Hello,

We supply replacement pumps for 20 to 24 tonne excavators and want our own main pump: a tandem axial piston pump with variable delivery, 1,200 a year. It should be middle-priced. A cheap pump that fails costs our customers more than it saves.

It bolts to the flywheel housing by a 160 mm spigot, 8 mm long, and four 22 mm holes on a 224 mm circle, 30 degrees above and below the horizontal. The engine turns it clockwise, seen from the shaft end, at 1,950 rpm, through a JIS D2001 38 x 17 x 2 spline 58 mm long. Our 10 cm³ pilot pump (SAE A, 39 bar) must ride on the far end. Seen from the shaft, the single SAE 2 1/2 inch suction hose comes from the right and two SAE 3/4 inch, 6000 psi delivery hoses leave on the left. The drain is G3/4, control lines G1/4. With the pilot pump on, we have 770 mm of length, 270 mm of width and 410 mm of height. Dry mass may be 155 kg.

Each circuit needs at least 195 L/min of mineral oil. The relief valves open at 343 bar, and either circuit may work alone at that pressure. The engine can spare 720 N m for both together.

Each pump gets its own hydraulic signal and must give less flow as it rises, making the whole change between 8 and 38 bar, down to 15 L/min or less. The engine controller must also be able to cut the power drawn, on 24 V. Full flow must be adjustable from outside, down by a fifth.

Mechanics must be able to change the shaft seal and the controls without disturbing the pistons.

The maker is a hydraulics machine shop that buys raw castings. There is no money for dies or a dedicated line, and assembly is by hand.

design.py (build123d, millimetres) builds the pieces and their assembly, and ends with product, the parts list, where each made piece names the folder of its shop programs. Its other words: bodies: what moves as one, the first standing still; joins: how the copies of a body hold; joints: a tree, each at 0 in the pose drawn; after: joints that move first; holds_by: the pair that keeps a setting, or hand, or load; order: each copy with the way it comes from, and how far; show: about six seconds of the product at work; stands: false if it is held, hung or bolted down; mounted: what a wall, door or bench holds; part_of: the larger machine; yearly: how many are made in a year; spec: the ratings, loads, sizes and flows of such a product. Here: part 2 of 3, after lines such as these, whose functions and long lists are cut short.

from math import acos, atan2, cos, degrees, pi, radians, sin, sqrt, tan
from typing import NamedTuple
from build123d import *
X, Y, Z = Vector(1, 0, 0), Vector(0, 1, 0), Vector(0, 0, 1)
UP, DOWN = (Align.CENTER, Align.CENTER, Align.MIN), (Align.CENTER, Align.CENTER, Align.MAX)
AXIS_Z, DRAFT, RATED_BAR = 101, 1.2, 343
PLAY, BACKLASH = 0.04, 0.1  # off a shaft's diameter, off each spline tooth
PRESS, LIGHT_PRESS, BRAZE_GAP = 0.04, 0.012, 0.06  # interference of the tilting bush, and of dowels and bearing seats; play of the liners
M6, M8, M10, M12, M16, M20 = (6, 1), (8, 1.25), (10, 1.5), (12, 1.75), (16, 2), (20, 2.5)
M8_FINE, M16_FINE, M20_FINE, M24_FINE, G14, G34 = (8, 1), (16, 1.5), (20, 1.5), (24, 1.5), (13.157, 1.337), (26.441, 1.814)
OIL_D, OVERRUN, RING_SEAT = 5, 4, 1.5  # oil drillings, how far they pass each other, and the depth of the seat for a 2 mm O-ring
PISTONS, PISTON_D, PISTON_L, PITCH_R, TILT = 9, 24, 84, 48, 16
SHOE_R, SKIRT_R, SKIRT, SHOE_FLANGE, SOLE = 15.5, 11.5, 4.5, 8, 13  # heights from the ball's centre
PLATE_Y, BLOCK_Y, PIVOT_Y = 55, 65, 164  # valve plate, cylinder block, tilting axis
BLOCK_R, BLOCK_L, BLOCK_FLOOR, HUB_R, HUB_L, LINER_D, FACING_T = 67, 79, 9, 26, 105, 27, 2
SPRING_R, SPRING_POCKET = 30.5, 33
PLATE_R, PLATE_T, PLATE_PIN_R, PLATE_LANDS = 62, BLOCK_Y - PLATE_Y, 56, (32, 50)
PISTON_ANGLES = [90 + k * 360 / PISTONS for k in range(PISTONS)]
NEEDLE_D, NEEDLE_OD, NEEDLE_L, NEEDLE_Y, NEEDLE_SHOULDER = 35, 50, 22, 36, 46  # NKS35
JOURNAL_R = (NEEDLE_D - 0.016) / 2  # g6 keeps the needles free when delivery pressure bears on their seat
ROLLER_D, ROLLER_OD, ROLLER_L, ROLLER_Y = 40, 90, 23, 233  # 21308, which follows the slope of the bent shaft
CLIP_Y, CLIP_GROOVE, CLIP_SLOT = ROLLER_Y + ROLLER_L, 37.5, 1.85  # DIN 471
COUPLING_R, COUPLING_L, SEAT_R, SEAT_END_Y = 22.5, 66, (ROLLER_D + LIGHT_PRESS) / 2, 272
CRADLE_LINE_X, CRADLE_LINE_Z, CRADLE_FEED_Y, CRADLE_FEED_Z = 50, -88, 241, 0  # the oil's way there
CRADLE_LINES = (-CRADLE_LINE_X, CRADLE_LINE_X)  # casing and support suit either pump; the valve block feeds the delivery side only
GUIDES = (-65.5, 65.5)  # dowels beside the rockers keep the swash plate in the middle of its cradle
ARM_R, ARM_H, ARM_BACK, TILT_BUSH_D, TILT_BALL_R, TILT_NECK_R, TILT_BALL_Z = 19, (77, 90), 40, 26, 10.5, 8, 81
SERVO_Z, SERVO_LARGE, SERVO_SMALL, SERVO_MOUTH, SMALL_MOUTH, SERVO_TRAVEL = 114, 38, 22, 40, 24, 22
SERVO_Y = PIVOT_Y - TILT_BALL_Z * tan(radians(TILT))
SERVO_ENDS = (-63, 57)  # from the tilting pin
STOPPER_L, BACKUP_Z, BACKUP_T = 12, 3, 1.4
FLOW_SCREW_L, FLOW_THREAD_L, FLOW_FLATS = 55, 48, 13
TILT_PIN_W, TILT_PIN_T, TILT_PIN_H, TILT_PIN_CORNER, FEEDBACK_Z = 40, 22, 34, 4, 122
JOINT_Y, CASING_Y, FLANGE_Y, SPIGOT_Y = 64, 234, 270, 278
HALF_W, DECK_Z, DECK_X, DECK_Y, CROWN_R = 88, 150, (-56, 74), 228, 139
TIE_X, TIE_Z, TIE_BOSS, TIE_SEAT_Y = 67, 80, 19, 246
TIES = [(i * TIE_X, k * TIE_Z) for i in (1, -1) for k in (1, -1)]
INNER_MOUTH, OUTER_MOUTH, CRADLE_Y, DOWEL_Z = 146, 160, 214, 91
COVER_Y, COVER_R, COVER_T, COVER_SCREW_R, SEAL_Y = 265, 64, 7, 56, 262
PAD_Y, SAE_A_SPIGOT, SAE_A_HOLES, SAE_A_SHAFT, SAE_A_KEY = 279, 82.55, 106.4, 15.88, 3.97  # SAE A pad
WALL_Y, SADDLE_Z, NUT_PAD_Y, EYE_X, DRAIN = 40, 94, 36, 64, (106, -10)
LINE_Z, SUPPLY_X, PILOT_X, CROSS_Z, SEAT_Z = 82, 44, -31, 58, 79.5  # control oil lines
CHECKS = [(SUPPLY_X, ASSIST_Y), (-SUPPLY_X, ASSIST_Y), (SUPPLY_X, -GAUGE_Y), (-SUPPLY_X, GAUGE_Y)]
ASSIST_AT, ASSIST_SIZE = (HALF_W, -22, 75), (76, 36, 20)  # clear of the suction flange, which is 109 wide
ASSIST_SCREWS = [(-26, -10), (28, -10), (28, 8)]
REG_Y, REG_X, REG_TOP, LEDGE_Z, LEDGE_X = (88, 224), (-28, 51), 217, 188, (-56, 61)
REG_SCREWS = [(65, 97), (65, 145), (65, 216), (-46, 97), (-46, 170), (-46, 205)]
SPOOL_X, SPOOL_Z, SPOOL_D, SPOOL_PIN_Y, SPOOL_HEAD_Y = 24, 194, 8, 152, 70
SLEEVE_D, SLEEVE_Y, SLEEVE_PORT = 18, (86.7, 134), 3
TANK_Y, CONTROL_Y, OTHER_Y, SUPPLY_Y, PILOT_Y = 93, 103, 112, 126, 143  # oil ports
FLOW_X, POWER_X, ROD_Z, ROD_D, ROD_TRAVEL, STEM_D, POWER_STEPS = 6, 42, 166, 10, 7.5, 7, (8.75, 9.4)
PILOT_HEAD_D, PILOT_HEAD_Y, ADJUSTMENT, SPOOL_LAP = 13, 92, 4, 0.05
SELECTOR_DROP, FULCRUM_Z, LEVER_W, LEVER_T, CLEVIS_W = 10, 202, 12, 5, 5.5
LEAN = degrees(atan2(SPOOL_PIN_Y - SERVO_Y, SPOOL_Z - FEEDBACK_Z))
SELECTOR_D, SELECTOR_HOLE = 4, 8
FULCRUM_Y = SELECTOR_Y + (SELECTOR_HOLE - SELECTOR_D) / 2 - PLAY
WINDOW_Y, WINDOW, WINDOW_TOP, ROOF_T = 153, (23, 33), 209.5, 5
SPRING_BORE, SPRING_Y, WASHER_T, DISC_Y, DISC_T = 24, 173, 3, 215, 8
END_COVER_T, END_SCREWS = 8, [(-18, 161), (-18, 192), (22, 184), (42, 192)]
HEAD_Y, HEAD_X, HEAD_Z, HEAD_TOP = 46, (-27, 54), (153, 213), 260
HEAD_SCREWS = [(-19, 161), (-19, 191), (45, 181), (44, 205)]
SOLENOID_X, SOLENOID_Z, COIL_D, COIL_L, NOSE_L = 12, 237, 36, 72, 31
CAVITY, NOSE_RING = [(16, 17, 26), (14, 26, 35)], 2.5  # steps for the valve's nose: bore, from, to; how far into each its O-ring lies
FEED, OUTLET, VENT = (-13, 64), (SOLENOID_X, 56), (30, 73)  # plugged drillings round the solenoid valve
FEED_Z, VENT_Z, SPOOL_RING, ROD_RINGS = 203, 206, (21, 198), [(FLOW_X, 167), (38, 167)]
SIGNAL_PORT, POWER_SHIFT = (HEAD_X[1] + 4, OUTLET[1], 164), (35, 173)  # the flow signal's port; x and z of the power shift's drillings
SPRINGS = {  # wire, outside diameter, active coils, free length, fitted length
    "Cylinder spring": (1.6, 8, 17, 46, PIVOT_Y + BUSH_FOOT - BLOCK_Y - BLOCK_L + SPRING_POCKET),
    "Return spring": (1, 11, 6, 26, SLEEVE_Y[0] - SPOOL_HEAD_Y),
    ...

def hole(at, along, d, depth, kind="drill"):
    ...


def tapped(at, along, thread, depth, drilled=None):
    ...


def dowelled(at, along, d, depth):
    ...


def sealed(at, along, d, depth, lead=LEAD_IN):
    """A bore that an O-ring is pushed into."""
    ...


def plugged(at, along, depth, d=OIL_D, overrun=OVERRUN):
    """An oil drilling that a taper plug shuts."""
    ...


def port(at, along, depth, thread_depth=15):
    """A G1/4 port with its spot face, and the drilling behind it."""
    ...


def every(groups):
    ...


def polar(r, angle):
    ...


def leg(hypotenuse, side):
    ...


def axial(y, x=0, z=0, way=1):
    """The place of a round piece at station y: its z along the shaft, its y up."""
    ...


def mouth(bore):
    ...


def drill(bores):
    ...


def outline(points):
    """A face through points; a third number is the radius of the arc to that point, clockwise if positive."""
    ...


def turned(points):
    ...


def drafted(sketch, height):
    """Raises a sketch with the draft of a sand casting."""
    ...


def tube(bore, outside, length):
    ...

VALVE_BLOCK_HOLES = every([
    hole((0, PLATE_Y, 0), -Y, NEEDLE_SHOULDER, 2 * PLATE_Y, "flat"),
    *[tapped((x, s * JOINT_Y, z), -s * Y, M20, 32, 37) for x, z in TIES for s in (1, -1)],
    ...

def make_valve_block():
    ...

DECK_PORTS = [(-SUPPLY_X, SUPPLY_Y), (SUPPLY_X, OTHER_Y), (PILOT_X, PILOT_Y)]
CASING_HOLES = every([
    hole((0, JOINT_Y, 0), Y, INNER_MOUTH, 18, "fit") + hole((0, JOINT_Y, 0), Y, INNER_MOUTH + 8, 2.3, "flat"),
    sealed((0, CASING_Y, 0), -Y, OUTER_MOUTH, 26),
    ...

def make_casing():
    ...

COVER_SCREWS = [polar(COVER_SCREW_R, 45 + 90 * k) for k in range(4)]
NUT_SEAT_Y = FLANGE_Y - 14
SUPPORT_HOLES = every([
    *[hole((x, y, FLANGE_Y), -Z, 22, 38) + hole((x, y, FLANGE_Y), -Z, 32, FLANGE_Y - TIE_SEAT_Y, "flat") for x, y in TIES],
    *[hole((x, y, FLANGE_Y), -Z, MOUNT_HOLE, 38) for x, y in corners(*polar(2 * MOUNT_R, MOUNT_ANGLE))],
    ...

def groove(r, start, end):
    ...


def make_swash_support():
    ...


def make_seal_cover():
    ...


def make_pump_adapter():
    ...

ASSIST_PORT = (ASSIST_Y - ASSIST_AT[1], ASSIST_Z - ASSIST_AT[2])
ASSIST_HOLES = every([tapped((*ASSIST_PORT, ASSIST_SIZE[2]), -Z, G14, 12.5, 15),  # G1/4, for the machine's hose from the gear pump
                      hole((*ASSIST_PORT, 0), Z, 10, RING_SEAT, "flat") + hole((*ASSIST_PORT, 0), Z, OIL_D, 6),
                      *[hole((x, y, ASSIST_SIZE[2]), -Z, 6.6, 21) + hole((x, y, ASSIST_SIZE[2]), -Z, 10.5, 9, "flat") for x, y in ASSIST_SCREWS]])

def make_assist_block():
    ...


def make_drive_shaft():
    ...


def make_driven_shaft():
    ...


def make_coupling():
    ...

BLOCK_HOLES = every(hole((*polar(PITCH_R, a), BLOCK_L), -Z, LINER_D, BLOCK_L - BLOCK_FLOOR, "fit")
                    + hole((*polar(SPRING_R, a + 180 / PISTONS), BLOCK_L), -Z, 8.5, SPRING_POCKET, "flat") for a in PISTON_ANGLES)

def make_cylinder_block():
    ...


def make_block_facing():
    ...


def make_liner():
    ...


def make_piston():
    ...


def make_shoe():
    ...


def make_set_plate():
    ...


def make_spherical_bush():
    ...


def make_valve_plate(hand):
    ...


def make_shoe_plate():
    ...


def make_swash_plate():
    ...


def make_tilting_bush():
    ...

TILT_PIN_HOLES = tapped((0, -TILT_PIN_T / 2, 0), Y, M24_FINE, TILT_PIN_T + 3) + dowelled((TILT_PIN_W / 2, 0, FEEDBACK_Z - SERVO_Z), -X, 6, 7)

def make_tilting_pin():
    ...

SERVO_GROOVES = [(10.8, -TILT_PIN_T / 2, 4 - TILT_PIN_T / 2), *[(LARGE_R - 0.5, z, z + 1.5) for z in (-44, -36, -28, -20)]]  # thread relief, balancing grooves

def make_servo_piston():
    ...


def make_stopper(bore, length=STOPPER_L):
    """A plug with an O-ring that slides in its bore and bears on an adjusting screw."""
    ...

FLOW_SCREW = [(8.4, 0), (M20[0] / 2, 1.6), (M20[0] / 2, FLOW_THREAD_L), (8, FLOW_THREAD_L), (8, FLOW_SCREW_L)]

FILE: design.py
def make_max_flow_screw():
    with BuildPart() as screw:  # flats for a spanner, since the two screws face each other
        turned([(0, 0), *FLOW_SCREW, (0, FLOW_SCREW_L)])
        with Locations((0, 0, FLOW_THREAD_L)), GridLocations(2 * FLOW_FLATS, 0, 2, 1):
            Box(FLOW_FLATS, M20[0], FLOW_SCREW_L, align=UP, mode=Mode.SUBTRACT)
    return screw.part


# ---- Regulator

LINKAGE_PORT = (REG_X[1], FULCRUM_Y, (FULCRUM_Z + SPOOL_Z) / 2)
GALLERY_Z, BOSS_TOP = 177, REG_TOP + 3
REGULATOR_HOLES = every([
    *[hole((x, y, LEDGE_Z), -Z, 15, 0, "flat") + hole((x, y, DECK_Z), Z, 9, LEDGE_Z - DECK_Z + 2) for x, y in REG_SCREWS],
    hole((SPOOL_X, REG_Y[0], SPOOL_Z), Y, SLEEVE_D, SLEEVE_Y[1] - REG_Y[0], "fit") + hole((SPOOL_X, REG_Y[0], SPOOL_Z), Y, 11, 53),
    *[sealed((x, REG_Y[1], ROD_Z), -Y, SPRING_BORE, REG_Y[1] - SPRING_Y) for x in (FLOW_X, POWER_X)],
    *[hole((x, SPRING_Y, ROD_Z), -Y, ROD_D + 0.5, 14) for x in (FLOW_X, POWER_X)],  # the spring rooms drain along the rods
    hole((FLOW_X, REG_Y[0], ROD_Z), Y, ROD_D, 72, "deep") + hole((FLOW_X, REG_Y[0], ROD_Z), Y, PILOT_HEAD_D + 1, PILOT_HEAD_Y + ROD_TRAVEL - REG_Y[0], "flat"),
    *[hole((POWER_X, start, ROD_Z), -Y, d, start - end, "deep") for d, start, end in
      [(ROD_D, SPRING_Y - 14, SUPPLY_Y - 3), (POWER_STEPS[1], SUPPLY_Y - 3, OTHER_Y - 3), (POWER_STEPS[0], OTHER_Y - 3, REG_Y[0] - 1)]],
    # supply to the power piston and the sleeve; the other pump's supply; from the sleeve to the servo
    hole((-SUPPLY_X, SUPPLY_Y, LEDGE_Z + 1), -Z, OIL_D, LEDGE_Z - DECK_Z + 3, "oil") + tapped((-SUPPLY_X, SUPPLY_Y, LEDGE_Z + 1), -Z, M8_FINE, 9, 11),
    plugged((LEDGE_X[0], SUPPLY_Y, GALLERY_Z), X, POWER_X - LEDGE_X[0]) + plugged((POWER_X, SUPPLY_Y, REG_TOP), -Z, REG_TOP - ROD_Z - 2),
    plugged((REG_X[0], SUPPLY_Y, SPOOL_Z + 1), X, POWER_X - REG_X[0]),
    hole((SUPPLY_X, OTHER_Y, DECK_Z), Z, 4, ROD_Z - DECK_Z, "oil") + hole((SPOOL_X, CONTROL_Y, DECK_Z), Z, OIL_D, SPOOL_Z - DECK_Z - 7, "oil"),
    # pilot oil to the solenoid valve, and its drain to the case
    hole((PILOT_X, PILOT_Y, DECK_Z), Z, OIL_D, 10 + OVERRUN, "oil") + plugged((LEDGE_X[0], PILOT_Y, DECK_Z + 10), X, FEED[0] - LEDGE_X[0]),
    port((FEED[0], PILOT_Y, BOSS_TOP), -Z, BOSS_TOP - DECK_Z - 10, 10) + hole((FEED[0], REG_Y[0], FEED_Z), Y, OIL_D, PILOT_Y - REG_Y[0] + OVERRUN, "oil"),
    hole((15, REG_Y[0], VENT_Z + 1), Y, 4, 56, "oil"),
    # the fulcrum pin is drawn by its thread; the spool's pin is pressed against an anvil from the far side, and driven out the same way
    hole(LINKAGE_PORT, -X, 14.5, 11.5, "flat") + tapped(LINKAGE_PORT, -X, M16_FINE, 9)[1:] + dowelled((REG_X[1] - 11, FULCRUM_Y, FULCRUM_Z), -X, 5, 34),
    plugged((REG_X[0], SPOOL_PIN_Y, SPOOL_Z), X, REG_X[1] - REG_X[0] - 11),
    *[tapped((x, REG_Y[0], z), Y, M6, 15) for x, z in HEAD_SCREWS], *[tapped((x, REG_Y[1], z), -Y, M6, 14) for x, z in END_SCREWS],
])
LEVER_ROOM = (34, 19), ROD_Z + 4  # where the levers' pins reach the rods: size, height


def regulator_casting(stock=0):
    start, end = REG_Y[0] - 8, REG_Y[1] + 8
    with BuildPart() as casting:
        left, right = REG_X
        with BuildSketch(Plane.XZ.offset(-start)) as section:
            Polygon((left - 1, DECK_Z - stock), (right + 1, DECK_Z - stock), (right - 0.5, REG_TOP), (left + 0.5, REG_TOP), align=None)
            fillet(section.vertices().group_by(Axis.Y)[-1], 3)
        extrude(amount=start - end)
        with BuildSketch(Plane.XY.offset(DECK_Z - stock), mode=Mode.PRIVATE) as ledge:
            add(outline([(LEDGE_X[0], REG_Y[0] + 1), (left, REG_Y[0] + 1), (left, start), (LEDGE_X[1], start), (LEDGE_X[1], end), (left, end), (left, 215), (LEDGE_X[0], 215)]))
            with Locations(*[(x - 5, y) for x, y in REG_SCREWS[:3]]):
                Rectangle(28, 19)
            fillet(ledge.vertices().group_by(Axis.X)[-1] + ledge.vertices().group_by(Axis.X)[0], 8)
            fillet([v for v in ledge.vertices() if abs(v.X - LEDGE_X[1]) < 0.01 and REG_Y[0] + 1 < v.Y < REG_Y[1]], 4)
        drafted(ledge.sketch, LEDGE_Z + 1 - DECK_Z + stock)
        with BuildSketch(Plane.XY.offset(WINDOW_TOP + ROOF_T)):  # the step between the power piston's end and its springs
            with Locations((right, 160)):
                RectangleRounded(48, 46, 3)
        extrude(amount=7, taper=-10, mode=Mode.SUBTRACT)
        with BuildSketch(Plane.XY.offset(REG_TOP - 4)):
            with Locations((right - 13, 184)):
                Rectangle(25, end - 184, align=(Align.CENTER, Align.MIN))
        extrude(amount=6, taper=10)
        with Locations((FEED[0], PILOT_Y, REG_TOP - 1)):
            Cone(11.5, 10, BOSS_TOP - REG_TOP + 2, align=UP)
    return casting.part


def linkage_rooms():
    """Outline and height of the two pockets in the regulator's underside."""
    return [(Pos(SPOOL_X, WINDOW_Y, DECK_Z) * RectangleRounded(*WINDOW, 5.5).face(), WINDOW_TOP),
            (Pos(SPOOL_X, WINDOW_Y + 2, DECK_Z) * RectangleRounded(*LEVER_ROOM[0], 5.5).face(), LEVER_ROOM[1])]


def make_regulator_body():
    rooms = linkage_rooms()
    with BuildPart() as body:
        add(regulator_casting())
        split(bisect_by=Plane.XZ.offset(-REG_Y[1]))
        split(bisect_by=Plane.XZ.offset(-REG_Y[0]), keep=Keep.BOTTOM)
        for face, top in rooms:
            extrude(face, amount=top - DECK_Z, mode=Mode.SUBTRACT)
        drill(REGULATOR_HOLES)
    return body.part


HEAD_RINGS = [(*SPOOL_RING, 28), *[(*at, 18) for at in ROD_RINGS], (FEED[0], FEED_Z, 6), (SOLENOID_X, SOLENOID_Z, 22)]  # x, z, bore of the O-ring
VALVE_AT = Vector(SOLENOID_X, REG_Y[0], SOLENOID_Z)
HEAD_HOLES = every([
    *[hole((x, REG_Y[0], z), -Y, d + 4, RING_SEAT, "flat") for x, z, d in HEAD_RINGS],
    *[hole((x, REG_Y[0], z), -Y, 6.6, REG_Y[0] - HEAD_Y - 4) + hole((x, HEAD_Y, z), Y, 11, 5, "flat") for x, z in HEAD_SCREWS],
    hole((SPOOL_X, REG_Y[0], SPOOL_Z), -Y, 13, 25, "flat"),
    # ahead of each step the cavity leaves a gallery round the valve's nose, for drain and feed
    hole(VALVE_AT, -Y, 18.5, CAVITY[0][1], "flat") + tapped(VALVE_AT, -Y, M20_FINE, 9)[1:],
    *[sealed(VALVE_AT - start * Y, -Y, d, end - start, 1) for d, start, end in CAVITY],
    # pilot oil in
    hole((FEED[0], REG_Y[0], FEED_Z), -Y, OIL_D, REG_Y[0] - FEED[1] + OVERRUN, "oil") + port((*FEED, HEAD_TOP), -Z, HEAD_TOP - FEED_Z, 10)[1:],
    plugged((HEAD_X[0] + 2, FEED[1], SOLENOID_Z), X, SOLENOID_X - HEAD_X[0] - 6, 3),
    # reduced pressure out, to the tip of the power piston
    port((*OUTLET, HEAD_TOP), -Z, HEAD_TOP - POWER_SHIFT[1] - 3, 10)[1:] + plugged((HEAD_X[0], OUTLET[1], POWER_SHIFT[1]), X, POWER_SHIFT[0] - HEAD_X[0], 4, 1),
    hole((POWER_SHIFT[0], REG_Y[0], POWER_SHIFT[1]), -Y, 4, REG_Y[0] - OUTLET[1] + OVERRUN, "oil"),
    # G1/4, to the pilot piston; the machine's flow signal line replaces the plug
    port(SIGNAL_PORT, -X, SIGNAL_PORT[0] - FLOW_X) + hole((FLOW_X, REG_Y[0], SIGNAL_PORT[2]), -Y, OIL_D, REG_Y[0] - OUTLET[1] + OVERRUN, "oil"),
    # drain; its plug is the highest point of the case, and bleeds it
    port((*VENT, HEAD_TOP), -Z, HEAD_TOP - SPOOL_Z + 5, 10)[1:] + hole((VENT[0], REG_Y[0], VENT_Z), -Y, 4, REG_Y[0] - VENT[1], "oil"),
    plugged((VENT[0] + 13, VENT[1], SOLENOID_Z), -X, VENT[0] + 9 - SOLENOID_X, 3),
])


def solenoid_housing_casting(stock=0):
    (left, right), end = HEAD_X, REG_Y[0] + 6
    with BuildPart() as casting:
        with BuildSketch(Plane.XY.offset(HEAD_Z[0])) as foot:
            add(outline([(left, HEAD_Y - 2), (right, HEAD_Y - 2), (right, end), (left, end)]))
            fillet(foot.vertices().group_by(Axis.Y)[0], 4)
        extrude(amount=HEAD_Z[1] - HEAD_Z[0], taper=DRAFT)
        x, z = HEAD_SCREWS[3]  # the shoulder is round about its screw
        extrude(Plane.XZ * outline([(x, z + 8.5), (x + 9.5, z - 1, 9.5), (right + 1, z - 1), (right + 1, z + 8.5)]), amount=end, dir=Y, mode=Mode.SUBTRACT)
        with BuildSketch(Plane.XY.offset(HEAD_Z[1] - 1), mode=Mode.PRIVATE) as tower:  # a lobe round each drilling
            add(outline([(left + 1.5, end - 1.5), (left + 1.5, 51), (-4, 51), (3, HEAD_Y - 0.5), (21, HEAD_Y - 0.5), (27, 59), (43.5, 61), (43.5, end - 1.5)]))
            fillet([v for v in tower.vertices() if v.Y < REG_Y[0]], 9)
        drafted(tower.sketch, HEAD_TOP + stock - HEAD_Z[1] + 1)
        with BuildSketch(Plane.YZ.offset(right - 6)):  # boss of the pilot port
            add(outline([(OUTLET[1] - 11, HEAD_Z[0]), (OUTLET[1] + 11, HEAD_Z[0]), (OUTLET[1] + 10.5, ROD_Z), (OUTLET[1], ROD_Z + 10.5, -10.5), (OUTLET[1] - 10.5, ROD_Z, -10.5)]))
        extrude(amount=10 + 2 * stock)
    return casting.part


def make_solenoid_housing():
    with BuildPart() as housing:
        add(solenoid_housing_casting())
        split(bisect_by=Plane.XZ.offset(-REG_Y[0]))
        drill(HEAD_HOLES)
    return housing.part


END_COVER_HOLES = every([*[hole((-x, z, END_COVER_T), -Z, 6.6, END_COVER_T + 1) + hole((-x, z, END_COVER_T), -Z, 11, 5, "flat") for x, z in END_SCREWS],
                         *[tapped((-x, ROD_Z, END_COVER_T), -Z, M8, END_COVER_T + 3) for x in (FLOW_X, POWER_X)]])


def spring_cover_outline():
    low, high, wide = DECK_Z + 1, 202, POWER_X + SPRING_BORE / 2 + 4
    with BuildSketch(mode=Mode.PRIVATE) as cover:
        add(outline([(-REG_X[0], low), (-REG_X[0], high), (-REG_X[1], high), (-wide, ROD_Z + 10), (-wide, low)]))
        fillet(cover.vertices(), 6)
    return cover.face()


def make_spring_cover():
    face = spring_cover_outline()
    with BuildPart() as cover:
        extrude(face, amount=END_COVER_T)
        drill(END_COVER_HOLES)
    return cover.part


SLEEVE_R, SPOOL_R = (SLEEVE_D - PLAY / 2) / 2, (SPOOL_D - 0.03) / 2
SLEEVE = [(SLEEVE_R - 1.5, SLEEVE_Y[0]), (SLEEVE_R - 1.5, TANK_Y + 2), (SLEEVE_R, TANK_Y + 2.5), (SLEEVE_R, SLEEVE_Y[1])]
SLEEVE_GROOVES = [(SLEEVE_R - 1.5, y - 2, y + 2) for y in (CONTROL_Y, SUPPLY_Y)]
SLEEVE_HOLES = every(hole((0, SLEEVE_R, y), -Y, SLEEVE_PORT, SLEEVE_D, "fit") for y in (TANK_Y, CONTROL_Y, SUPPLY_Y))


def make_sleeve():
    with BuildPart() as sleeve:
        turned([(SPOOL_D / 2, SLEEVE_Y[0]), *SLEEVE, (SPOOL_D / 2, SLEEVE_Y[1])])
        for sizes in SLEEVE_GROOVES:
            groove(*sizes)
        drill(SLEEVE_HOLES)
    return sleeve.part


SPOOL = [(SPOOL_R - 0.5, SPOOL_PIN_Y + 5), (SPOOL_R, SPOOL_PIN_Y + 4.5), (SPOOL_R, SPOOL_HEAD_Y), (5.75, SPOOL_HEAD_Y), (5.75, SPOOL_HEAD_Y - 3)]
SPOOL_NECK = (2.75, TANK_Y + SLEEVE_PORT / 2 - 0.2, SUPPLY_Y - SLEEVE_PORT / 2 - 0.2 - SPOOL_LAP)  # at rest it vents the servo; 0.2 on, both ports are shut
SPOOL_HOLES = hole((SPOOL_R, 0, SPOOL_PIN_Y), -X, 4.1, SPOOL_D, "fit")
TONGUE_T, TONGUE_Y = CLEVIS_W - 0.3, SPOOL_PIN_Y - 9


def make_spool():
    with BuildPart() as spool:
        turned([(0, SPOOL[0][1]), *SPOOL, (0, SPOOL[-1][1])])
        groove(*SPOOL_NECK)
        with Locations((0, 0, TONGUE_Y)), GridLocations(TONGUE_T + SPOOL_D, 0, 2, 1):
            Box(SPOOL_D, SPOOL_D, 20, align=UP, mode=Mode.SUBTRACT)
        drill(SPOOL_HOLES)
    return spool.part


ROD_R = (ROD_D - 0.03) / 2
STEM = [(STEM_D / 2 - 0.5, DISC_Y - ROD_TRAVEL), (STEM_D / 2, DISC_Y - ROD_TRAVEL - 0.5), (STEM_D / 2, SPRING_Y), (ROD_R, SPRING_Y)]
ROD_GROOVE = (2.5, FULCRUM_Y - 2.05, FULCRUM_Y + 2.05)  # takes the lever's pin
STEP_R = [(d - 0.03) / 2 for d in POWER_STEPS]
# The pilot piston stops on its head, wherever its spring is set; rated pressure never brings the power piston to its disc
PILOT_PISTON = [*[(r, y - ADJUSTMENT) for r, y in STEM[:2]], *STEM[2:], (ROD_R, PILOT_HEAD_Y), (PILOT_HEAD_D / 2, PILOT_HEAD_Y), (PILOT_HEAD_D / 2, REG_Y[0] + 1)]
POWER_PISTON = [*STEM, (ROD_R, SUPPLY_Y + 1), (STEP_R[1], SUPPLY_Y + 1), (STEP_R[1], OTHER_Y), (STEP_R[0], OTHER_Y), (STEP_R[0], REG_Y[0] + 6)]


def make_control_piston(profile):
    with BuildPart() as piston:
        turned([(0, profile[0][1]), *profile, (0, profile[-1][1])])
        groove(*ROD_GROOVE)
    return piston.part


SPRING_SEAT = (STEM_D + 0.2, SPRING_BORE - 1, WASHER_T)


def make_spring_seat():
    return tube(*SPRING_SEAT)


def make_spring(name):
    wire, outside, _, _, fitted = SPRINGS[name]
    return tube(outside - 2 * wire, outside, fitted)


LEVER_TOP, LEVER_STEP, LEVER_END, FORK_T, FORK_W, FORK_L, CLEVIS_L = 4, -36, -79, 6, 6.1, 12, 9.5  # from the spool's pin
FEEDBACK_HOLES = every(dowelled((LEVER_W / 2, 0, z), -X, SELECTOR_D, LEVER_W + 1) for z in (0, -SELECTOR_DROP))


def make_feedback_lever():
    with BuildPart() as lever:
        with Locations((0, 0, LEVER_TOP)):
            Box(LEVER_W, LEVER_W, LEVER_TOP - LEVER_STEP, align=DOWN)
            Box(FORK_T, LEVER_W, LEVER_TOP - LEVER_END, align=DOWN)
            Box(CLEVIS_W, LEVER_W, CLEVIS_L, align=DOWN, mode=Mode.SUBTRACT)
        with BuildSketch(Plane.YZ):
            with Locations((0, LEVER_END)):
                SlotOverall(2 * FORK_L, FORK_W, rotation=90)
        extrude(amount=FORK_T, both=True, mode=Mode.SUBTRACT)
        drill(FEEDBACK_HOLES)
    return lever.part


CONTROL_LEVER = [(5.5, 0), (-5.5, 0, -5.5), (-8, -18), (-5, -36), (5, -36, -5), (8, -18)]
CONTROL_HOLES = every(hole((0, z - FULCRUM_Z, LEVER_T), -Z, d, LEVER_T + 1, kind) for z, d, kind in
                      [(FULCRUM_Z, 5.1, "fit"), (SPOOL_Z, 5.5, "drill"), (SPOOL_Z - SELECTOR_DROP, SELECTOR_HOLE, "fit"), (ROD_Z, 4 - LIGHT_PRESS, "fit")])


def make_control_lever():
    with BuildPart() as lever:
        extrude(outline(CONTROL_LEVER), amount=LEVER_T)
        drill(CONTROL_HOLES)
    return lever.part


# ---- Bought parts

def hexagon(across_flats, z, height, mode=Mode.ADD):
    extrude(Pos(0, 0, z) * outline([polar(across_flats / sqrt(3), 60 * k) for k in range(6)]), amount=height, mode=mode)


def make_cap_screw(d, length):
    head, key = {6: (10, 5), 8: (13, 6), 10: (16, 8), 20: (30, 17)}[d]
    with BuildPart() as screw:
        Cylinder(head / 2, d, align=UP)
        chamfer(screw.edges().group_by(Axis.Z)[-1], d / 10)
        Cylinder(d / 2, length, align=DOWN)
        hexagon(key, d, -0.55 * d, Mode.SUBTRACT)
    return screw.part


def make_set_screw(d, length):
    with BuildPart() as screw:
        Cylinder(d / 2, length, align=DOWN)
        chamfer(screw.edges().filter_by(GeomType.CIRCLE), 0.6)
        hexagon(d / 2, 0, -min(d, length) / 2, Mode.SUBTRACT)
    return screw.part


def make_nut(d, across_flats):
    with BuildPart() as nut:
        Cylinder(across_flats * 0.58, d / 2, align=UP)
        chamfer(nut.edges().filter_by(GeomType.CIRCLE), across_flats * 0.07)
        hexagon(across_flats, 0, d / 2, Mode.INTERSECT)
        Hole(d / 2)
    return nut.part


def make_dowel(d, length):
    with BuildPart() as pin:
        Cylinder(d / 2, length, align=UP)
        chamfer(pin.edges().filter_by(GeomType.CIRCLE), d / 10)
    return pin.part


def make_pull_dowel(d, length):
    with BuildPart() as pin:
        add(make_dowel(d, length))
        with Locations((0, 0, length)):
            Hole(1.5, 6)
    return pin.part


def make_o_ring(bore, cord=2):
    return Torus((bore + cord) / 2, cord / 2)


def make_backup_ring(bore):
    with BuildPart() as ring:  # the scarf is drawn square
        add(tube(bore - 2 * RING_SEAT, bore, BACKUP_T))
        Box(bore, 0.3, BACKUP_T, align=(Align.MIN, Align.CENTER, Align.MIN), mode=Mode.SUBTRACT)
    return ring.part


def make_port_plug():
    with BuildPart() as plug:
        Cylinder(9.5, 3, align=UP)
        chamfer(plug.edges().group_by(Axis.Z)[-1], 0.8)
        Cylinder(G14[0] / 2, 8, align=DOWN)
        hexagon(6, 3, -6, Mode.SUBTRACT)
    return plug.part


def make_drain_plug():
    with BuildPart() as plug:
        Cylinder(18, 3, align=UP)
        Cylinder(G34[0] / 2, 16, align=DOWN)
        hexagon(30, 3, 7)
    return plug.part


def make_filler_plug():
    with BuildPart() as plug:
        Cylinder(16, 4, align=UP)
        Cylinder(G34[0] / 2, 16, align=DOWN)
        hexagon(12, 4, -8, Mode.SUBTRACT)
    return plug.part


def make_eye_bolt():
    with BuildPart() as bolt:
        turned([(0, -17), (5, -17), (5, 0), (12.5, 0), (12.5, 3.5), (3, 8), (0, 8)])
        with Locations((0, 0, 22.6)):
            Torus(17.5, 5, rotation=(90, 0, 0))
    return bolt.part


def make_roller_outer_ring():
    with BuildPart() as ring:
        turned([(leg(40, ROLLER_L / 2), 0, 40), (ROLLER_OD / 2, 0), (ROLLER_OD / 2, ROLLER_L), (leg(40, ROLLER_L / 2), ROLLER_L)])
        chamfer(ring.edges().filter_by(GeomType.CIRCLE).group_by(SortBy.RADIUS)[-1], 1.5)
    return ring.part


def make_roller_inner_ring():
    with BuildPart() as ring:  # the rollers are drawn as one ring
        r = leg(39.97, ROLLER_L / 2 - 2)
        turned([(ROLLER_D / 2, 0), (27, 0), (27, 2), (r, 2), (r, ROLLER_L - 2, -39.97), (27, ROLLER_L - 2), (27, ROLLER_L), (ROLLER_D / 2, ROLLER_L)])
        chamfer(ring.edges().filter_by(GeomType.CIRCLE).group_by(SortBy.RADIUS)[0], 1)
    return ring.part


def make_needle_ring():
    with BuildPart() as ring:
        turned([(18.5, 0), (NEEDLE_OD / 2, 0), (NEEDLE_OD / 2, NEEDLE_L), (18.5, NEEDLE_L), (18.5, NEEDLE_L - 2), (21.5, NEEDLE_L - 2), (21.5, 2), (18.5, 2)])
        chamfer(ring.edges().filter_by(GeomType.CIRCLE).group_by(SortBy.RADIUS)[-1], 0.6)
    return ring.part


def make_needles():
    with BuildPart() as needles:  # drawn as one ring
        turned([(JOURNAL_R, 2.1), (21.47, 2.1), (21.47, NEEDLE_L - 2.1), (JOURNAL_R, NEEDLE_L - 2.1)])
    return needles.part


def make_circlip():
    with BuildPart() as ring:
        with BuildSketch():
            with Locations((0, 0.9)):
                Circle(CLIP_GROOVE / 2 + 3.5)
            with Locations((0, -CLIP_GROOVE / 2 - 1)):
                RectangleRounded(15.6, 8, 1)
                Rectangle(5.6, 10, mode=Mode.SUBTRACT)
            with Locations((5.3, -21.3), (-5.3, -21.3)):
                Circle(1.25, mode=Mode.SUBTRACT)
            Circle(CLIP_GROOVE / 2, mode=Mode.SUBTRACT)
        extrude(amount=1.75)
    return ring.part


def make_shaft_seal():
    with BuildPart() as seal:  # a short, backed lip bears the case pressure
        turned([(20.5, 7), (30.2, 7), (31, 6.3), (31, 0), (28, 0), (28, 4.5), (23, 4.5), (23, 2), (21, 2), (ROLLER_D / 2, 3), (20.5, 4.5)])
    return seal.part


def make_gear_pump():
    with BuildPart() as pump:
        with BuildSketch():
            SlotCenterToCenter(SAE_A_HOLES, 25)
            Circle(46)
        extrude(amount=13)
        with BuildSketch(Plane.XY.offset(13)):
            with Locations((0, -16)):
                RectangleRounded(84, 104, 25)
        extrude(amount=53)
        Cylinder((SAE_A_SPIGOT - PLAY) / 2, 6.3, align=DOWN)
        Cylinder(SAE_A_SHAFT / 2 + 0.05, 52, mode=Mode.SUBTRACT)
        with GridLocations(SAE_A_HOLES, 0, 2, 1):
            Hole(5.5)
        drill(hole((42, -16, 40), -X, G34[0], 20) + hole((-42, -16, 40), X, 20.955, 19))  # G3/4 inlet, G1/2 outlet
    return pump.part


def make_gear_pump_shaft():
    with BuildPart() as shaft:
        with Locations((0, 0, -32)):
            Cylinder(SAE_A_SHAFT / 2, 57.8, align=UP)
        with Locations((SAE_A_SHAFT / 2, 0, -20)):
            Box(3.6, SAE_A_KEY, 18)
    return shaft.part


def make_solenoid_valve():
    with BuildPart() as valve:
        top, (wide, slim) = COIL_L + 5, [(d - PLAY) / 2 for d, _, _ in CAVITY]
        turned([(0, -NOSE_L), (slim, -NOSE_L), (slim, -22), (wide, -22), (wide, -7), (10, -7), (10, 0), (15, 0), (15, 5), (9, 5), (9, top),
                (14, top), (14, top + 7), (2.5, top + 7), (2.5, top + 20), (0, top + 20)])
        hexagon(13, top + 7, 7)
        for d, start, _ in CAVITY:
            groove(d / 2 - 1.15, -start - NOSE_RING - 1, -start - NOSE_RING + 1)
        drill(every(hole((wide, 0, y - REG_Y[0]), -X, 3, 2 * wide) for y in (FEED[1], VENT[1])))
    return valve.part


def make_solenoid_coil():
    with BuildPart() as coil:
        Cylinder(COIL_D / 2, COIL_L, align=UP)
        fillet(coil.edges().filter_by(GeomType.CIRCLE), 2)
        with BuildSketch(Plane.XY.offset(2)):  # two-pin socket for the machine's harness
            with Locations((22, 5)):
                RectangleRounded(20, 18, 4)
        extrude(amount=32)
        with Locations((24.5, 5, 22)):
            Box(11, 13, 12, align=UP, mode=Mode.SUBTRACT)
            with GridLocations(0, 5, 1, 2):
                Cylinder(0.8, 8, align=UP)
        Hole(9)
    return coil.part


# ---- Places

CENTRE = Pos(0, 0, AXIS_Z)
FRONT, REAR = PUMPS = [CENTRE * Rot(0, 0, 180), CENTRE]
TILTED = Rot(TILT, 0, 0) * axial(0)
SWASH = Pos(0, PIVOT_Y, 0) * TILTED
BALLS = [Vector(-x, PIVOT_Y - z * tan(radians(TILT)), z) for x, z in (polar(PITCH_R, a) for a in PISTON_ANGLES)]
FEEDBACK = Pos(SPOOL_X, SPOOL_PIN_Y, SPOOL_Z) * Rot(-LEAN, 0, 0)
LEVERS = [Plane((SPOOL_X + s * (LEVER_W / 2 + 0.25), FULCRUM_Y, FULCRUM_Z), x_dir=s * Y, z_dir=s * X).location for s in (-1, 1)]
ASSIST = CENTRE * Plane(ASSIST_AT, x_dir=Y, z_dir=X).location
ACROSS = Rot(0, 90, 0)
INNER_STOP_Y, OUTER_STOP_Y = SERVO_Y + SERVO_ENDS[0] - STOPPER_L, SERVO_Y + SERVO_ENDS[1] + SERVO_TRAVEL + STOPPER_L
RODS = (FLOW_X, POWER_X)
CHECK_BALLS = [CENTRE * Pos(x, y, SEAT_Z + leg(3, 2)) for x, y in CHECKS]


def both(*places):
    return [pump * place for pump in PUMPS for place in places]


def mouths(bores, thread):
    return [mouth(b) for b in bores if (b.d, b.pitch) == thread]


TAPER_PLUGS = [*[CENTRE * at for at in mouths(VALVE_BLOCK_HOLES, M8_FINE)], *both(*mouths(CASING_HOLES + REGULATOR_HOLES + HEAD_HOLES, M8_FINE)),
               *[support * at for support in both(axial(0)) for at in mouths(SUPPORT_HOLES, M8_FINE)]]
PORT_PLUGS = [CENTRE * at for at in mouths(VALVE_BLOCK_HOLES, G14)] + both(*mouths(REGULATOR_HOLES + HEAD_HOLES, G14))

if __name__ == "__main__":
    def copies(piece, places):
        return [place * piece for place in places]

    assembly = Compound(children=[
        CENTRE * make_valve_block(),  # Valve block-1
        *copies(make_casing(), PUMPS),  # Casing
        *copies(make_swash_support(), both(axial(0))),  # Swash support
        FRONT * axial(0) * make_seal_cover(),  # Seal cover-1
        REAR * axial(0) * make_pump_adapter(),  # Pump adapter-1
        ASSIST * make_assist_block(),  # Assist block-1
        FRONT * axial(0) * make_drive_shaft(),  # Drive shaft-1
        REAR * axial(0) * make_driven_shaft(),  # Driven shaft-1
        REAR * axial(-COUPLING_L / 2) * make_coupling(),  # Coupling-1
        *copies(make_cylinder_block(), both(axial(BLOCK_Y))),  # Cylinder block
        *copies(make_block_facing(), both(axial(BLOCK_Y))),  # Block facing
        *copies(make_liner(), both(*[axial(BLOCK_Y + BLOCK_FLOOR, p.X, p.Z) for p in BALLS])),  # Liner
        *copies(make_piston(), both(*[axial(p.Y, p.X, p.Z) for p in BALLS])),  # Piston
        *copies(make_shoe(), both(*[Pos(p) * TILTED for p in BALLS])),  # Shoe
        *copies(make_set_plate(), both(SWASH)),  # Set plate
        *copies(make_spherical_bush(), both(axial(PIVOT_Y))),  # Spherical bush
        *copies(make_spring("Cylinder spring"), both(*[axial(BLOCK_Y - SPRING_POCKET) * Pos(b.at) for b in BLOCK_HOLES[1::2]])),  # Cylinder spring
        FRONT * axial(PLATE_Y) * make_valve_plate(1),  # Valve plate R-1
        REAR * axial(PLATE_Y) * make_valve_plate(-1),  # Valve plate L-1
        *copies(make_shoe_plate(), both(SWASH * Pos(0, 0, SOLE))),  # Shoe plate
        *copies(make_swash_plate(), both(SWASH)),  # Swash plate
        *copies(make_tilting_bush(), both(SWASH * axial(ARM_H[0]))),  # Tilting bush
        *copies(make_tilting_pin(), both(Pos(0, SERVO_Y, SERVO_Z))),  # Tilting pin
        *copies(make_servo_piston(), both(axial(SERVO_Y, 0, SERVO_Z))),  # Servo piston
        *copies(make_stopper(SERVO_MOUTH), both(axial(INNER_STOP_Y, 0, SERVO_Z))),  # Large stopper
        *copies(make_stopper(SMALL_MOUTH), both(axial(OUTER_STOP_Y, 0, SERVO_Z, -1))),  # Small stopper
        *copies(make_max_flow_screw(), both(axial(INNER_STOP_Y, 0, SERVO_Z, -1))),  # Max flow screw
        *copies(make_regulator_body(), PUMPS),  # Regulator body
        *copies(make_solenoid_housing(), PUMPS),  # Solenoid housing
        *copies(make_spring_cover(), both(axial(REG_Y[1]))),  # Spring cover
        *copies(make_sleeve(), both(axial(0, SPOOL_X, SPOOL_Z))),  # Sleeve
        *copies(make_spool(), both(axial(0, SPOOL_X, SPOOL_Z))),  # Spool
        *copies(make_control_piston(PILOT_PISTON), both(axial(0, FLOW_X, ROD_Z))),  # Pilot piston
        *copies(make_control_piston(POWER_PISTON), both(axial(0, POWER_X, ROD_Z))),  # Power piston
        *copies(make_spring_seat(), both(*[axial(SPRING_Y, x, ROD_Z) for x in RODS])),  # Spring seat
        *copies(make_stopper(SPRING_BORE, DISC_T), both(*[axial(DISC_Y + DISC_T, x, ROD_Z, -1) for x in RODS])),  # Adjusting disc
        *copies(make_spring("Return spring"), both(axial(SPOOL_HEAD_Y, SPOOL_X, SPOOL_Z))),  # Return spring
        *copies(make_spring("Pilot spring"), both(axial(SPRING_Y + WASHER_T, FLOW_X, ROD_Z))),  # Pilot spring
        *copies(make_spring("Outer power spring"), both(axial(SPRING_Y + WASHER_T, POWER_X, ROD_Z))),  # Outer power spring
        *copies(make_spring("Inner power spring"), both(axial(SPRING_Y + WASHER_T, POWER_X, ROD_Z))),  # Inner power spring
        *copies(make_feedback_lever(), both(FEEDBACK)),  # Feedback lever
        *copies(make_control_lever(), both(*LEVERS)),  # Control lever
        *copies(make_dowel(4, 12), both(FEEDBACK * Pos(-6, 0, 0) * ACROSS)),  # Spool pin
        *copies(make_dowel(4, 22), both(FEEDBACK * Pos(-11, 0, -SELECTOR_DROP) * ACROSS)),  # Selector pin
        *copies(make_dowel(4, 8), both(*[at * Pos(0, ROD_Z - FULCRUM_Z, 1) for at in LEVERS])),  # Lever pin
        *copies(make_pull_dowel(5, 32), both(Pos(SPOOL_X - 16, FULCRUM_Y, FULCRUM_Z) * ACROSS)),  # Fulcrum pin
        *copies(make_dowel(6, 14), both(Pos(TILT_PIN_W / 2 - 6, SERVO_Y, FEEDBACK_Z) * ACROSS)),  # Feedback pin
        *copies(make_dowel(8, 14), both(axial(PLATE_Y - 10, 0, -PLATE_PIN_R), axial(JOINT_Y - 8, 0, -DOWEL_Z), axial(CASING_Y - 8, 0, DOWEL_Z))),  # Locating pin
        *copies(make_dowel(8, 16), both(*[axial(CRADLE_Y + 3, x) for x in GUIDES])),  # Guide pin
        *copies(make_roller_outer_ring(), both(axial(ROLLER_Y))),  # Roller bearing outer ring
        *copies(make_roller_inner_ring(), both(axial(ROLLER_Y))),  # Roller bearing inner ring
        *copies(make_needle_ring(), both(axial(NEEDLE_Y))),  # Needle bearing ring
        *copies(make_needles(), both(axial(NEEDLE_Y))),  # Needle bearing needles
        *copies(make_circlip(), both(axial(CLIP_Y + 0.05))),  # Circlip
        FRONT * axial(SEAL_Y) * make_shaft_seal(),  # Shaft seal-1
        REAR * axial(PAD_Y) * make_gear_pump(),  # Gear pump-1
        REAR * axial(PAD_Y) * make_gear_pump_shaft(),  # Gear pump shaft-1
        *copies(make_solenoid_valve(), both(axial(REG_Y[0], SOLENOID_X, SOLENOID_Z))),  # Solenoid valve
        *copies(make_solenoid_coil(), both(axial(REG_Y[0] + 5, SOLENOID_X, SOLENOID_Z))),  # Solenoid coil
        *copies(Sphere(3), CHECK_BALLS),  # Check ball
        *copies(make_cap_screw(20, 210), both(*[axial(TIE_SEAT_Y, x, z) for x, z in TIES])),  # Tie bolt
        *copies(make_cap_screw(8, 50), both(*[Pos(x, y, LEDGE_Z) for x, y in REG_SCREWS])),  # Regulator screw
        *copies(make_cap_screw(6, 50), both(*[axial(HEAD_Y + 5, x, z, -1) for x, z in HEAD_SCREWS])),  # Housing screw
        *copies(make_cap_screw(6, 14), both(*[axial(REG_Y[1] + END_COVER_T - 5, x, z) for x, z in END_SCREWS])),  # Spring cover screw

        *copies(make_cap_screw(6, 16), both(*[axial(COVER_Y + COVER_T, x, z) for x, z in COVER_SCREWS])),  # Cover screw
        *copies(make_cap_screw(6, 20), [ASSIST * Pos(x, y, ASSIST_SIZE[2] - 9) for x, y in ASSIST_SCREWS]),  # Assist screw
        *copies(make_cap_screw(10, 25), [REAR * axial(PAD_Y + 13, s * SAE_A_HOLES / 2) for s in (1, -1)]),  # Gear pump screw
        *copies(make_nut(20, 30), both(axial(NUT_PAD_Y, 0, SERVO_Z, -1))),  # Max flow nut
        *copies(make_set_screw(16, 35), both(axial(OUTER_STOP_Y + 35, 0, SERVO_Z))),  # Min flow screw
        *copies(make_nut(16, 24), both(axial(NUT_SEAT_Y, 0, SERVO_Z))),  # Min flow nut
        *copies(make_set_screw(8, 16), both(*[axial(DISC_Y + DISC_T + 16, x, ROD_Z) for x in RODS])),  # Adjusting screw
        *copies(make_nut(8, 13), both(*[axial(REG_Y[1] + END_COVER_T, x, ROD_Z) for x in RODS])),  # Adjusting nut
        *copies(make_set_screw(8, 8), TAPER_PLUGS),  # Taper plug
        *copies(make_port_plug(), PORT_PLUGS),  # Port plug
        *copies(make_set_screw(16, 8), both(*mouths(REGULATOR_HOLES, M16_FINE))),  # Linkage plug
        *copies(make_drain_plug(), both(mouths(CASING_HOLES, G34)[0])),  # Drain plug
        *copies(make_filler_plug(), both(mouths(CASING_HOLES, G34)[1])),  # Filler plug
        *copies(make_eye_bolt(), [CENTRE * Pos(s * EYE_X, 4, SADDLE_Z - 1) * Rot(0, 0, -s * 45) for s in (1, -1)]),  # Eye bolt
        *copies(make_o_ring(INNER_MOUTH, 3), both(axial(JOINT_Y + 1.15))),  # Casing O-ring
        *copies(make_o_ring(155, 3), both(axial(CASING_Y - 5))),  # Support O-ring
        *copies(make_o_ring(86.5), both(axial(CLIP_Y + 4.5))),  # Cover O-ring
        REAR * axial(PAD_Y - RING_SEAT / 2) * make_o_ring(83),  # Gear pump O-ring-1
        *copies(make_o_ring(36.5), both(axial(INNER_STOP_Y + STOPPER_L / 2, 0, SERVO_Z))),  # Large stopper O-ring
        *copies(make_o_ring(20.5), both(axial(OUTER_STOP_Y - STOPPER_L / 2, 0, SERVO_Z))),  # Small stopper O-ring
        *copies(make_backup_ring(SERVO_MOUTH), both(axial(INNER_STOP_Y + BACKUP_Z, 0, SERVO_Z))),  # Large back-up ring
        *copies(make_backup_ring(SMALL_MOUTH), both(axial(OUTER_STOP_Y - BACKUP_Z, 0, SERVO_Z, -1))),  # Small back-up ring
        *copies(make_o_ring(20.5), both(*[axial(DISC_Y + DISC_T / 2, x, ROD_Z) for x in RODS])),  # Disc O-ring
        *copies(make_o_ring(38), both(Pos(SPOOL_X, WINDOW_Y, DECK_Z - RING_SEAT / 2))),  # Window O-ring
        *copies(make_o_ring(6), both(*[axial(JOINT_Y + RING_SEAT / 2, x, LINE_Z) for x, _ in DECK_PORTS])),  # Line O-ring
        *copies(make_o_ring(6), both(*[axial(y, x, CRADLE_LINE_Z) for y in (JOINT_Y + RING_SEAT / 2, CASING_Y - RING_SEAT / 2) for x in CRADLE_LINES])),  # Cradle O-ring
        *copies(make_o_ring(6), both(*[Pos(x, y, DECK_Z - RING_SEAT / 2) for x, y in [*DECK_PORTS, (SPOOL_X, CONTROL_Y)]])),  # Deck O-ring
        *copies(make_o_ring(28), both(axial(REG_Y[0] - RING_SEAT / 2, *SPOOL_RING))),  # Spool O-ring
        *copies(make_o_ring(18), both(*[axial(REG_Y[0] - RING_SEAT / 2, *at) for at in ROD_RINGS])),  # Rod O-ring
        *copies(make_o_ring(22), both(axial(REG_Y[0] - RING_SEAT / 2, SOLENOID_X, SOLENOID_Z))),  # Valve O-ring
        *copies(make_o_ring(13.5, 1.5), both(axial(REG_Y[0] - CAVITY[0][1] - NOSE_RING, SOLENOID_X, SOLENOID_Z))),  # Large nose O-ring
        *copies(make_o_ring(11.5, 1.5), both(axial(REG_Y[0] - CAVITY[1][1] - NOSE_RING, SOLENOID_X, SOLENOID_Z))),  # Small nose O-ring
        *copies(make_o_ring(6), both(axial(REG_Y[0] - RING_SEAT / 2, FEED[0], FEED_Z))),  # Feed O-ring
        ASSIST * Pos(*ASSIST_PORT, RING_SEAT / 2) * make_o_ring(6),  # Assist O-ring-1
    ])


def made(material, finish, *names):
    return {name: {"folder": name.lower().replace(" ", "_"), "material": material, "finish": finish} for name in names}


def bought(name, finish, material=None, grams=None, thread=None, length=0):
    entry = {"bought": name, "finish": finish, **({"material": material, "grams": grams} if material else {})}
    if thread:
        entry["threads"] = [{"male": True, "d": thread[0], "pitch": thread[1], "from": [0, 0, 0], "to": [0, 0, -length]}]
    return entry


def threads(bores):
    return [{"male": False, "d": b.d, "pitch": b.pitch, "from": b.at, "to": b.at + b.depth * b.along} for b in bores if b.kind == "tap"]


PAINT, GROUND = "#605c68 paint", "ground steel"
ROLLER, NEEDLE = "spherical roller bearing 21308, 40 x 90 x 23", "needle bearing NKS35, 35 x 50 x 22"
GEAR_PUMP = "pilot gear pump 10 cm3, SAE A, with filter and 39 bar relief valve"
SOLENOID = "proportional pressure-reducing solenoid valve 24 V 17 W, with two-pin socket"
PIECES = {
    **made("ductile iron GJS-600", PAINT, "Valve block", "Casing", "Swash support"),
    **made("ductile iron GJS-600", "steel", "Swash plate"),
    **made("cast iron GJL-300", PAINT, "Regulator body", "Solenoid housing"),
    **made("steel C45", PAINT, "Seal cover", "Pump adapter", "Assist block", "Spring cover"),
    **made("steel C45", "steel", "Adjusting disc", "Spring seat"),
    **made("case-hardening steel 20MnCr5", GROUND, "Drive shaft", "Driven shaft", "Sleeve", "Spool", "Pilot piston", "Power piston"),
    **made("nitriding steel 31CrMoV9", GROUND, "Piston", "Servo piston", "Valve plate R", "Valve plate L"),
    **made("nitriding steel 31CrMoV9", "steel", "Coupling", "Set plate", "Spherical bush", "Tilting pin", "Feedback lever", "Control lever"),
    **made("bearing steel 100Cr6", GROUND, "Shoe plate", "Tilting bush"),
    **made("alloy steel 42CrMo4", "steel", "Cylinder block", "Large stopper", "Small stopper"),
    **made("alloy steel 42CrMo4", PAINT, "Max flow screw"),
    **made("bronze CuAl10", "bronze", "Shoe"),
    **made("bronze CuSn12", "bronze", "Block facing", "Liner"),
    **made("spring steel", "steel", *SPRINGS),
    **{name: bought(size, "steel") for name, size in {
        "Spool pin": "ISO2338 4x12", "Selector pin": "ISO2338 4x22", "Lever pin": "ISO2338 4x8",
        "Feedback pin": "ISO2338 6x14", "Locating pin": "ISO2338 8x14", "Guide pin": "ISO2338 8x16", "Check ball": "BALL 6"}.items()},
    **{name: bought(size, PAINT) for name, size in {
        "Tie bolt": "ISO4762 M20x210", "Regulator screw": "ISO4762 M8x50", "Housing screw": "ISO4762 M6x50", "Spring cover screw": "ISO4762 M6x14",
        "Cover screw": "ISO4762 M6x16", "Assist screw": "ISO4762 M6x20", "Gear pump screw": "ISO4762 M10x25",
        "Max flow nut": "ISO4035 M20", "Min flow screw": "ISO4026 M16x35", "Min flow nut": "ISO4035 M16",
        "Adjusting screw": "ISO4026 M8x16", "Adjusting nut": "ISO4035 M8"}.items()},
    **{f"{name} O-ring": {**bought(f"ORING {size}", "black rubber"), "material": "rubber NBR"} for name, size in {
        "Casing": "146x3", "Support": "155x3", "Cover": "86.5x2", "Gear pump": "83x2", "Large stopper": "36.5x2", "Small stopper": "20.5x2",
        "Disc": "20.5x2", "Window": "38x2", "Line": "6x2", "Deck": "6x2", "Spool": "28x2", "Rod": "18x2", "Feed": "6x2", "Assist": "6x2",
        "Cradle": "6x2", "Valve": "22x2", "Large nose": "13.5x1.5", "Small nose": "11.5x1.5"}.items()},
    **{f"{name} back-up ring": {**bought(f"scarf-cut PTFE back-up ring {size} x 1.4", "white plastic", "PTFE", 0.5), "flexible": True}
       for name, size in {"Large": "37 x 40", "Small": "21 x 24"}.items()},
    "Roller bearing outer ring": bought(ROLLER, GROUND, "bearing steel 100Cr6", 270),
    "Roller bearing inner ring": bought(ROLLER, GROUND, "bearing steel 100Cr6", 480),
    "Needle bearing ring": bought(NEEDLE, GROUND, "bearing steel 100Cr6", 85),
    "Needle bearing needles": bought(NEEDLE, GROUND, "bearing steel 100Cr6", 35),
    "Circlip": bought("shaft circlip DIN 471 40 x 1.75, groove 37.5 x 1.85", "steel", "spring steel", 6),
    "Fulcrum pin": bought("pull dowel DIN 7979 5 x 32, tapped M3", "steel", "steel", 4.5),
    "Shaft seal": bought("pressure rotary shaft seal 40 x 62 x 7, type TCV, FKM, 5 bar", "black rubber", "rubber FKM", 30),
    "Gear pump": bought(GEAR_PUMP, PAINT, "aluminium", 1900),
    "Gear pump shaft": bought(GEAR_PUMP, "steel", "steel", 90),
    "Solenoid valve": bought(SOLENOID, "zinc steel", "steel", 220, M20_FINE, 7),
    "Solenoid coil": bought(SOLENOID, "#141b1a paint", "copper and steel", 300),
    "Taper plug": bought("high-pressure taper plug M8x1, 420 bar, hexagon socket 4", PAINT, "steel", 2.5, M8_FINE, 8),  # drawn parallel
    "Port plug": bought("port plug G1/4 with captive NBR seal, 400 bar, hexagon socket 6", PAINT, "steel", 14, G14, 8),
    "Linkage plug": bought("taper plug DIN 906 M16x1.5, hexagon socket 8", PAINT, "steel", 9, M16_FINE, 8),  # drawn parallel
    "Filler plug": bought("port plug G3/4 with captive NBR seal, hexagon socket 12", PAINT, "steel", 85, G34, 16),
    "Drain plug": bought("hexagon port plug G3/4 with captive NBR seal", PAINT, "steel", 130, G34, 16),
    "Eye bolt": bought("eye bolt DIN580 M10, 230 kg, steel C15E, zinc-plated", PAINT, "forged steel C15E", 93, M10, 17),
}
for name, bores in {"Valve block": VALVE_BLOCK_HOLES, "Casing": CASING_HOLES, "Swash support": SUPPORT_HOLES, "Regulator body": REGULATOR_HOLES,
                    "Solenoid housing": HEAD_HOLES, "Assist block": ASSIST_HOLES, "Spring cover": END_COVER_HOLES, "Tilting pin": TILT_PIN_HOLES}.items():
    PIECES[name]["threads"] = threads(bores)
PIECES["Servo piston"]["threads"] = [{"male": True, "d": M24_FINE[0], "pitch": M24_FINE[1], "from": [0, 0, SERVO_GROOVES[0][2]], "to": [0, 0, TILT_PIN_T / 2]}]
PIECES["Max flow screw"]["threads"] = [{"male": True, "d": M20[0], "pitch": M20[1], "from": [0, 0, 0], "to": [0, 0, FLOW_THREAD_L]}]
PIECES["Shoe"]["set"] = PIECES["Circlip"]["flexible"] = True


def put(names, way, travel=30):
    return {"put": [names] if isinstance(names, str) else names, "from": way, "travel": travel}


def group(name, first, *steps):
    return {"group": name, "steps": [{"put": [first] if isinstance(first, str) else first}, *steps]}


def plug_steps(pump, bores):
    return [put(f"{piece}-{places.index(pump * at) + 1}", (pump * at).z_axis.direction, 12)
            for piece, places, thread in (("Taper plug", TAPER_PLUGS, M8_FINE), ("Port plug", PORT_PLUGS, G14)) for at in mouths(bores, thread)]
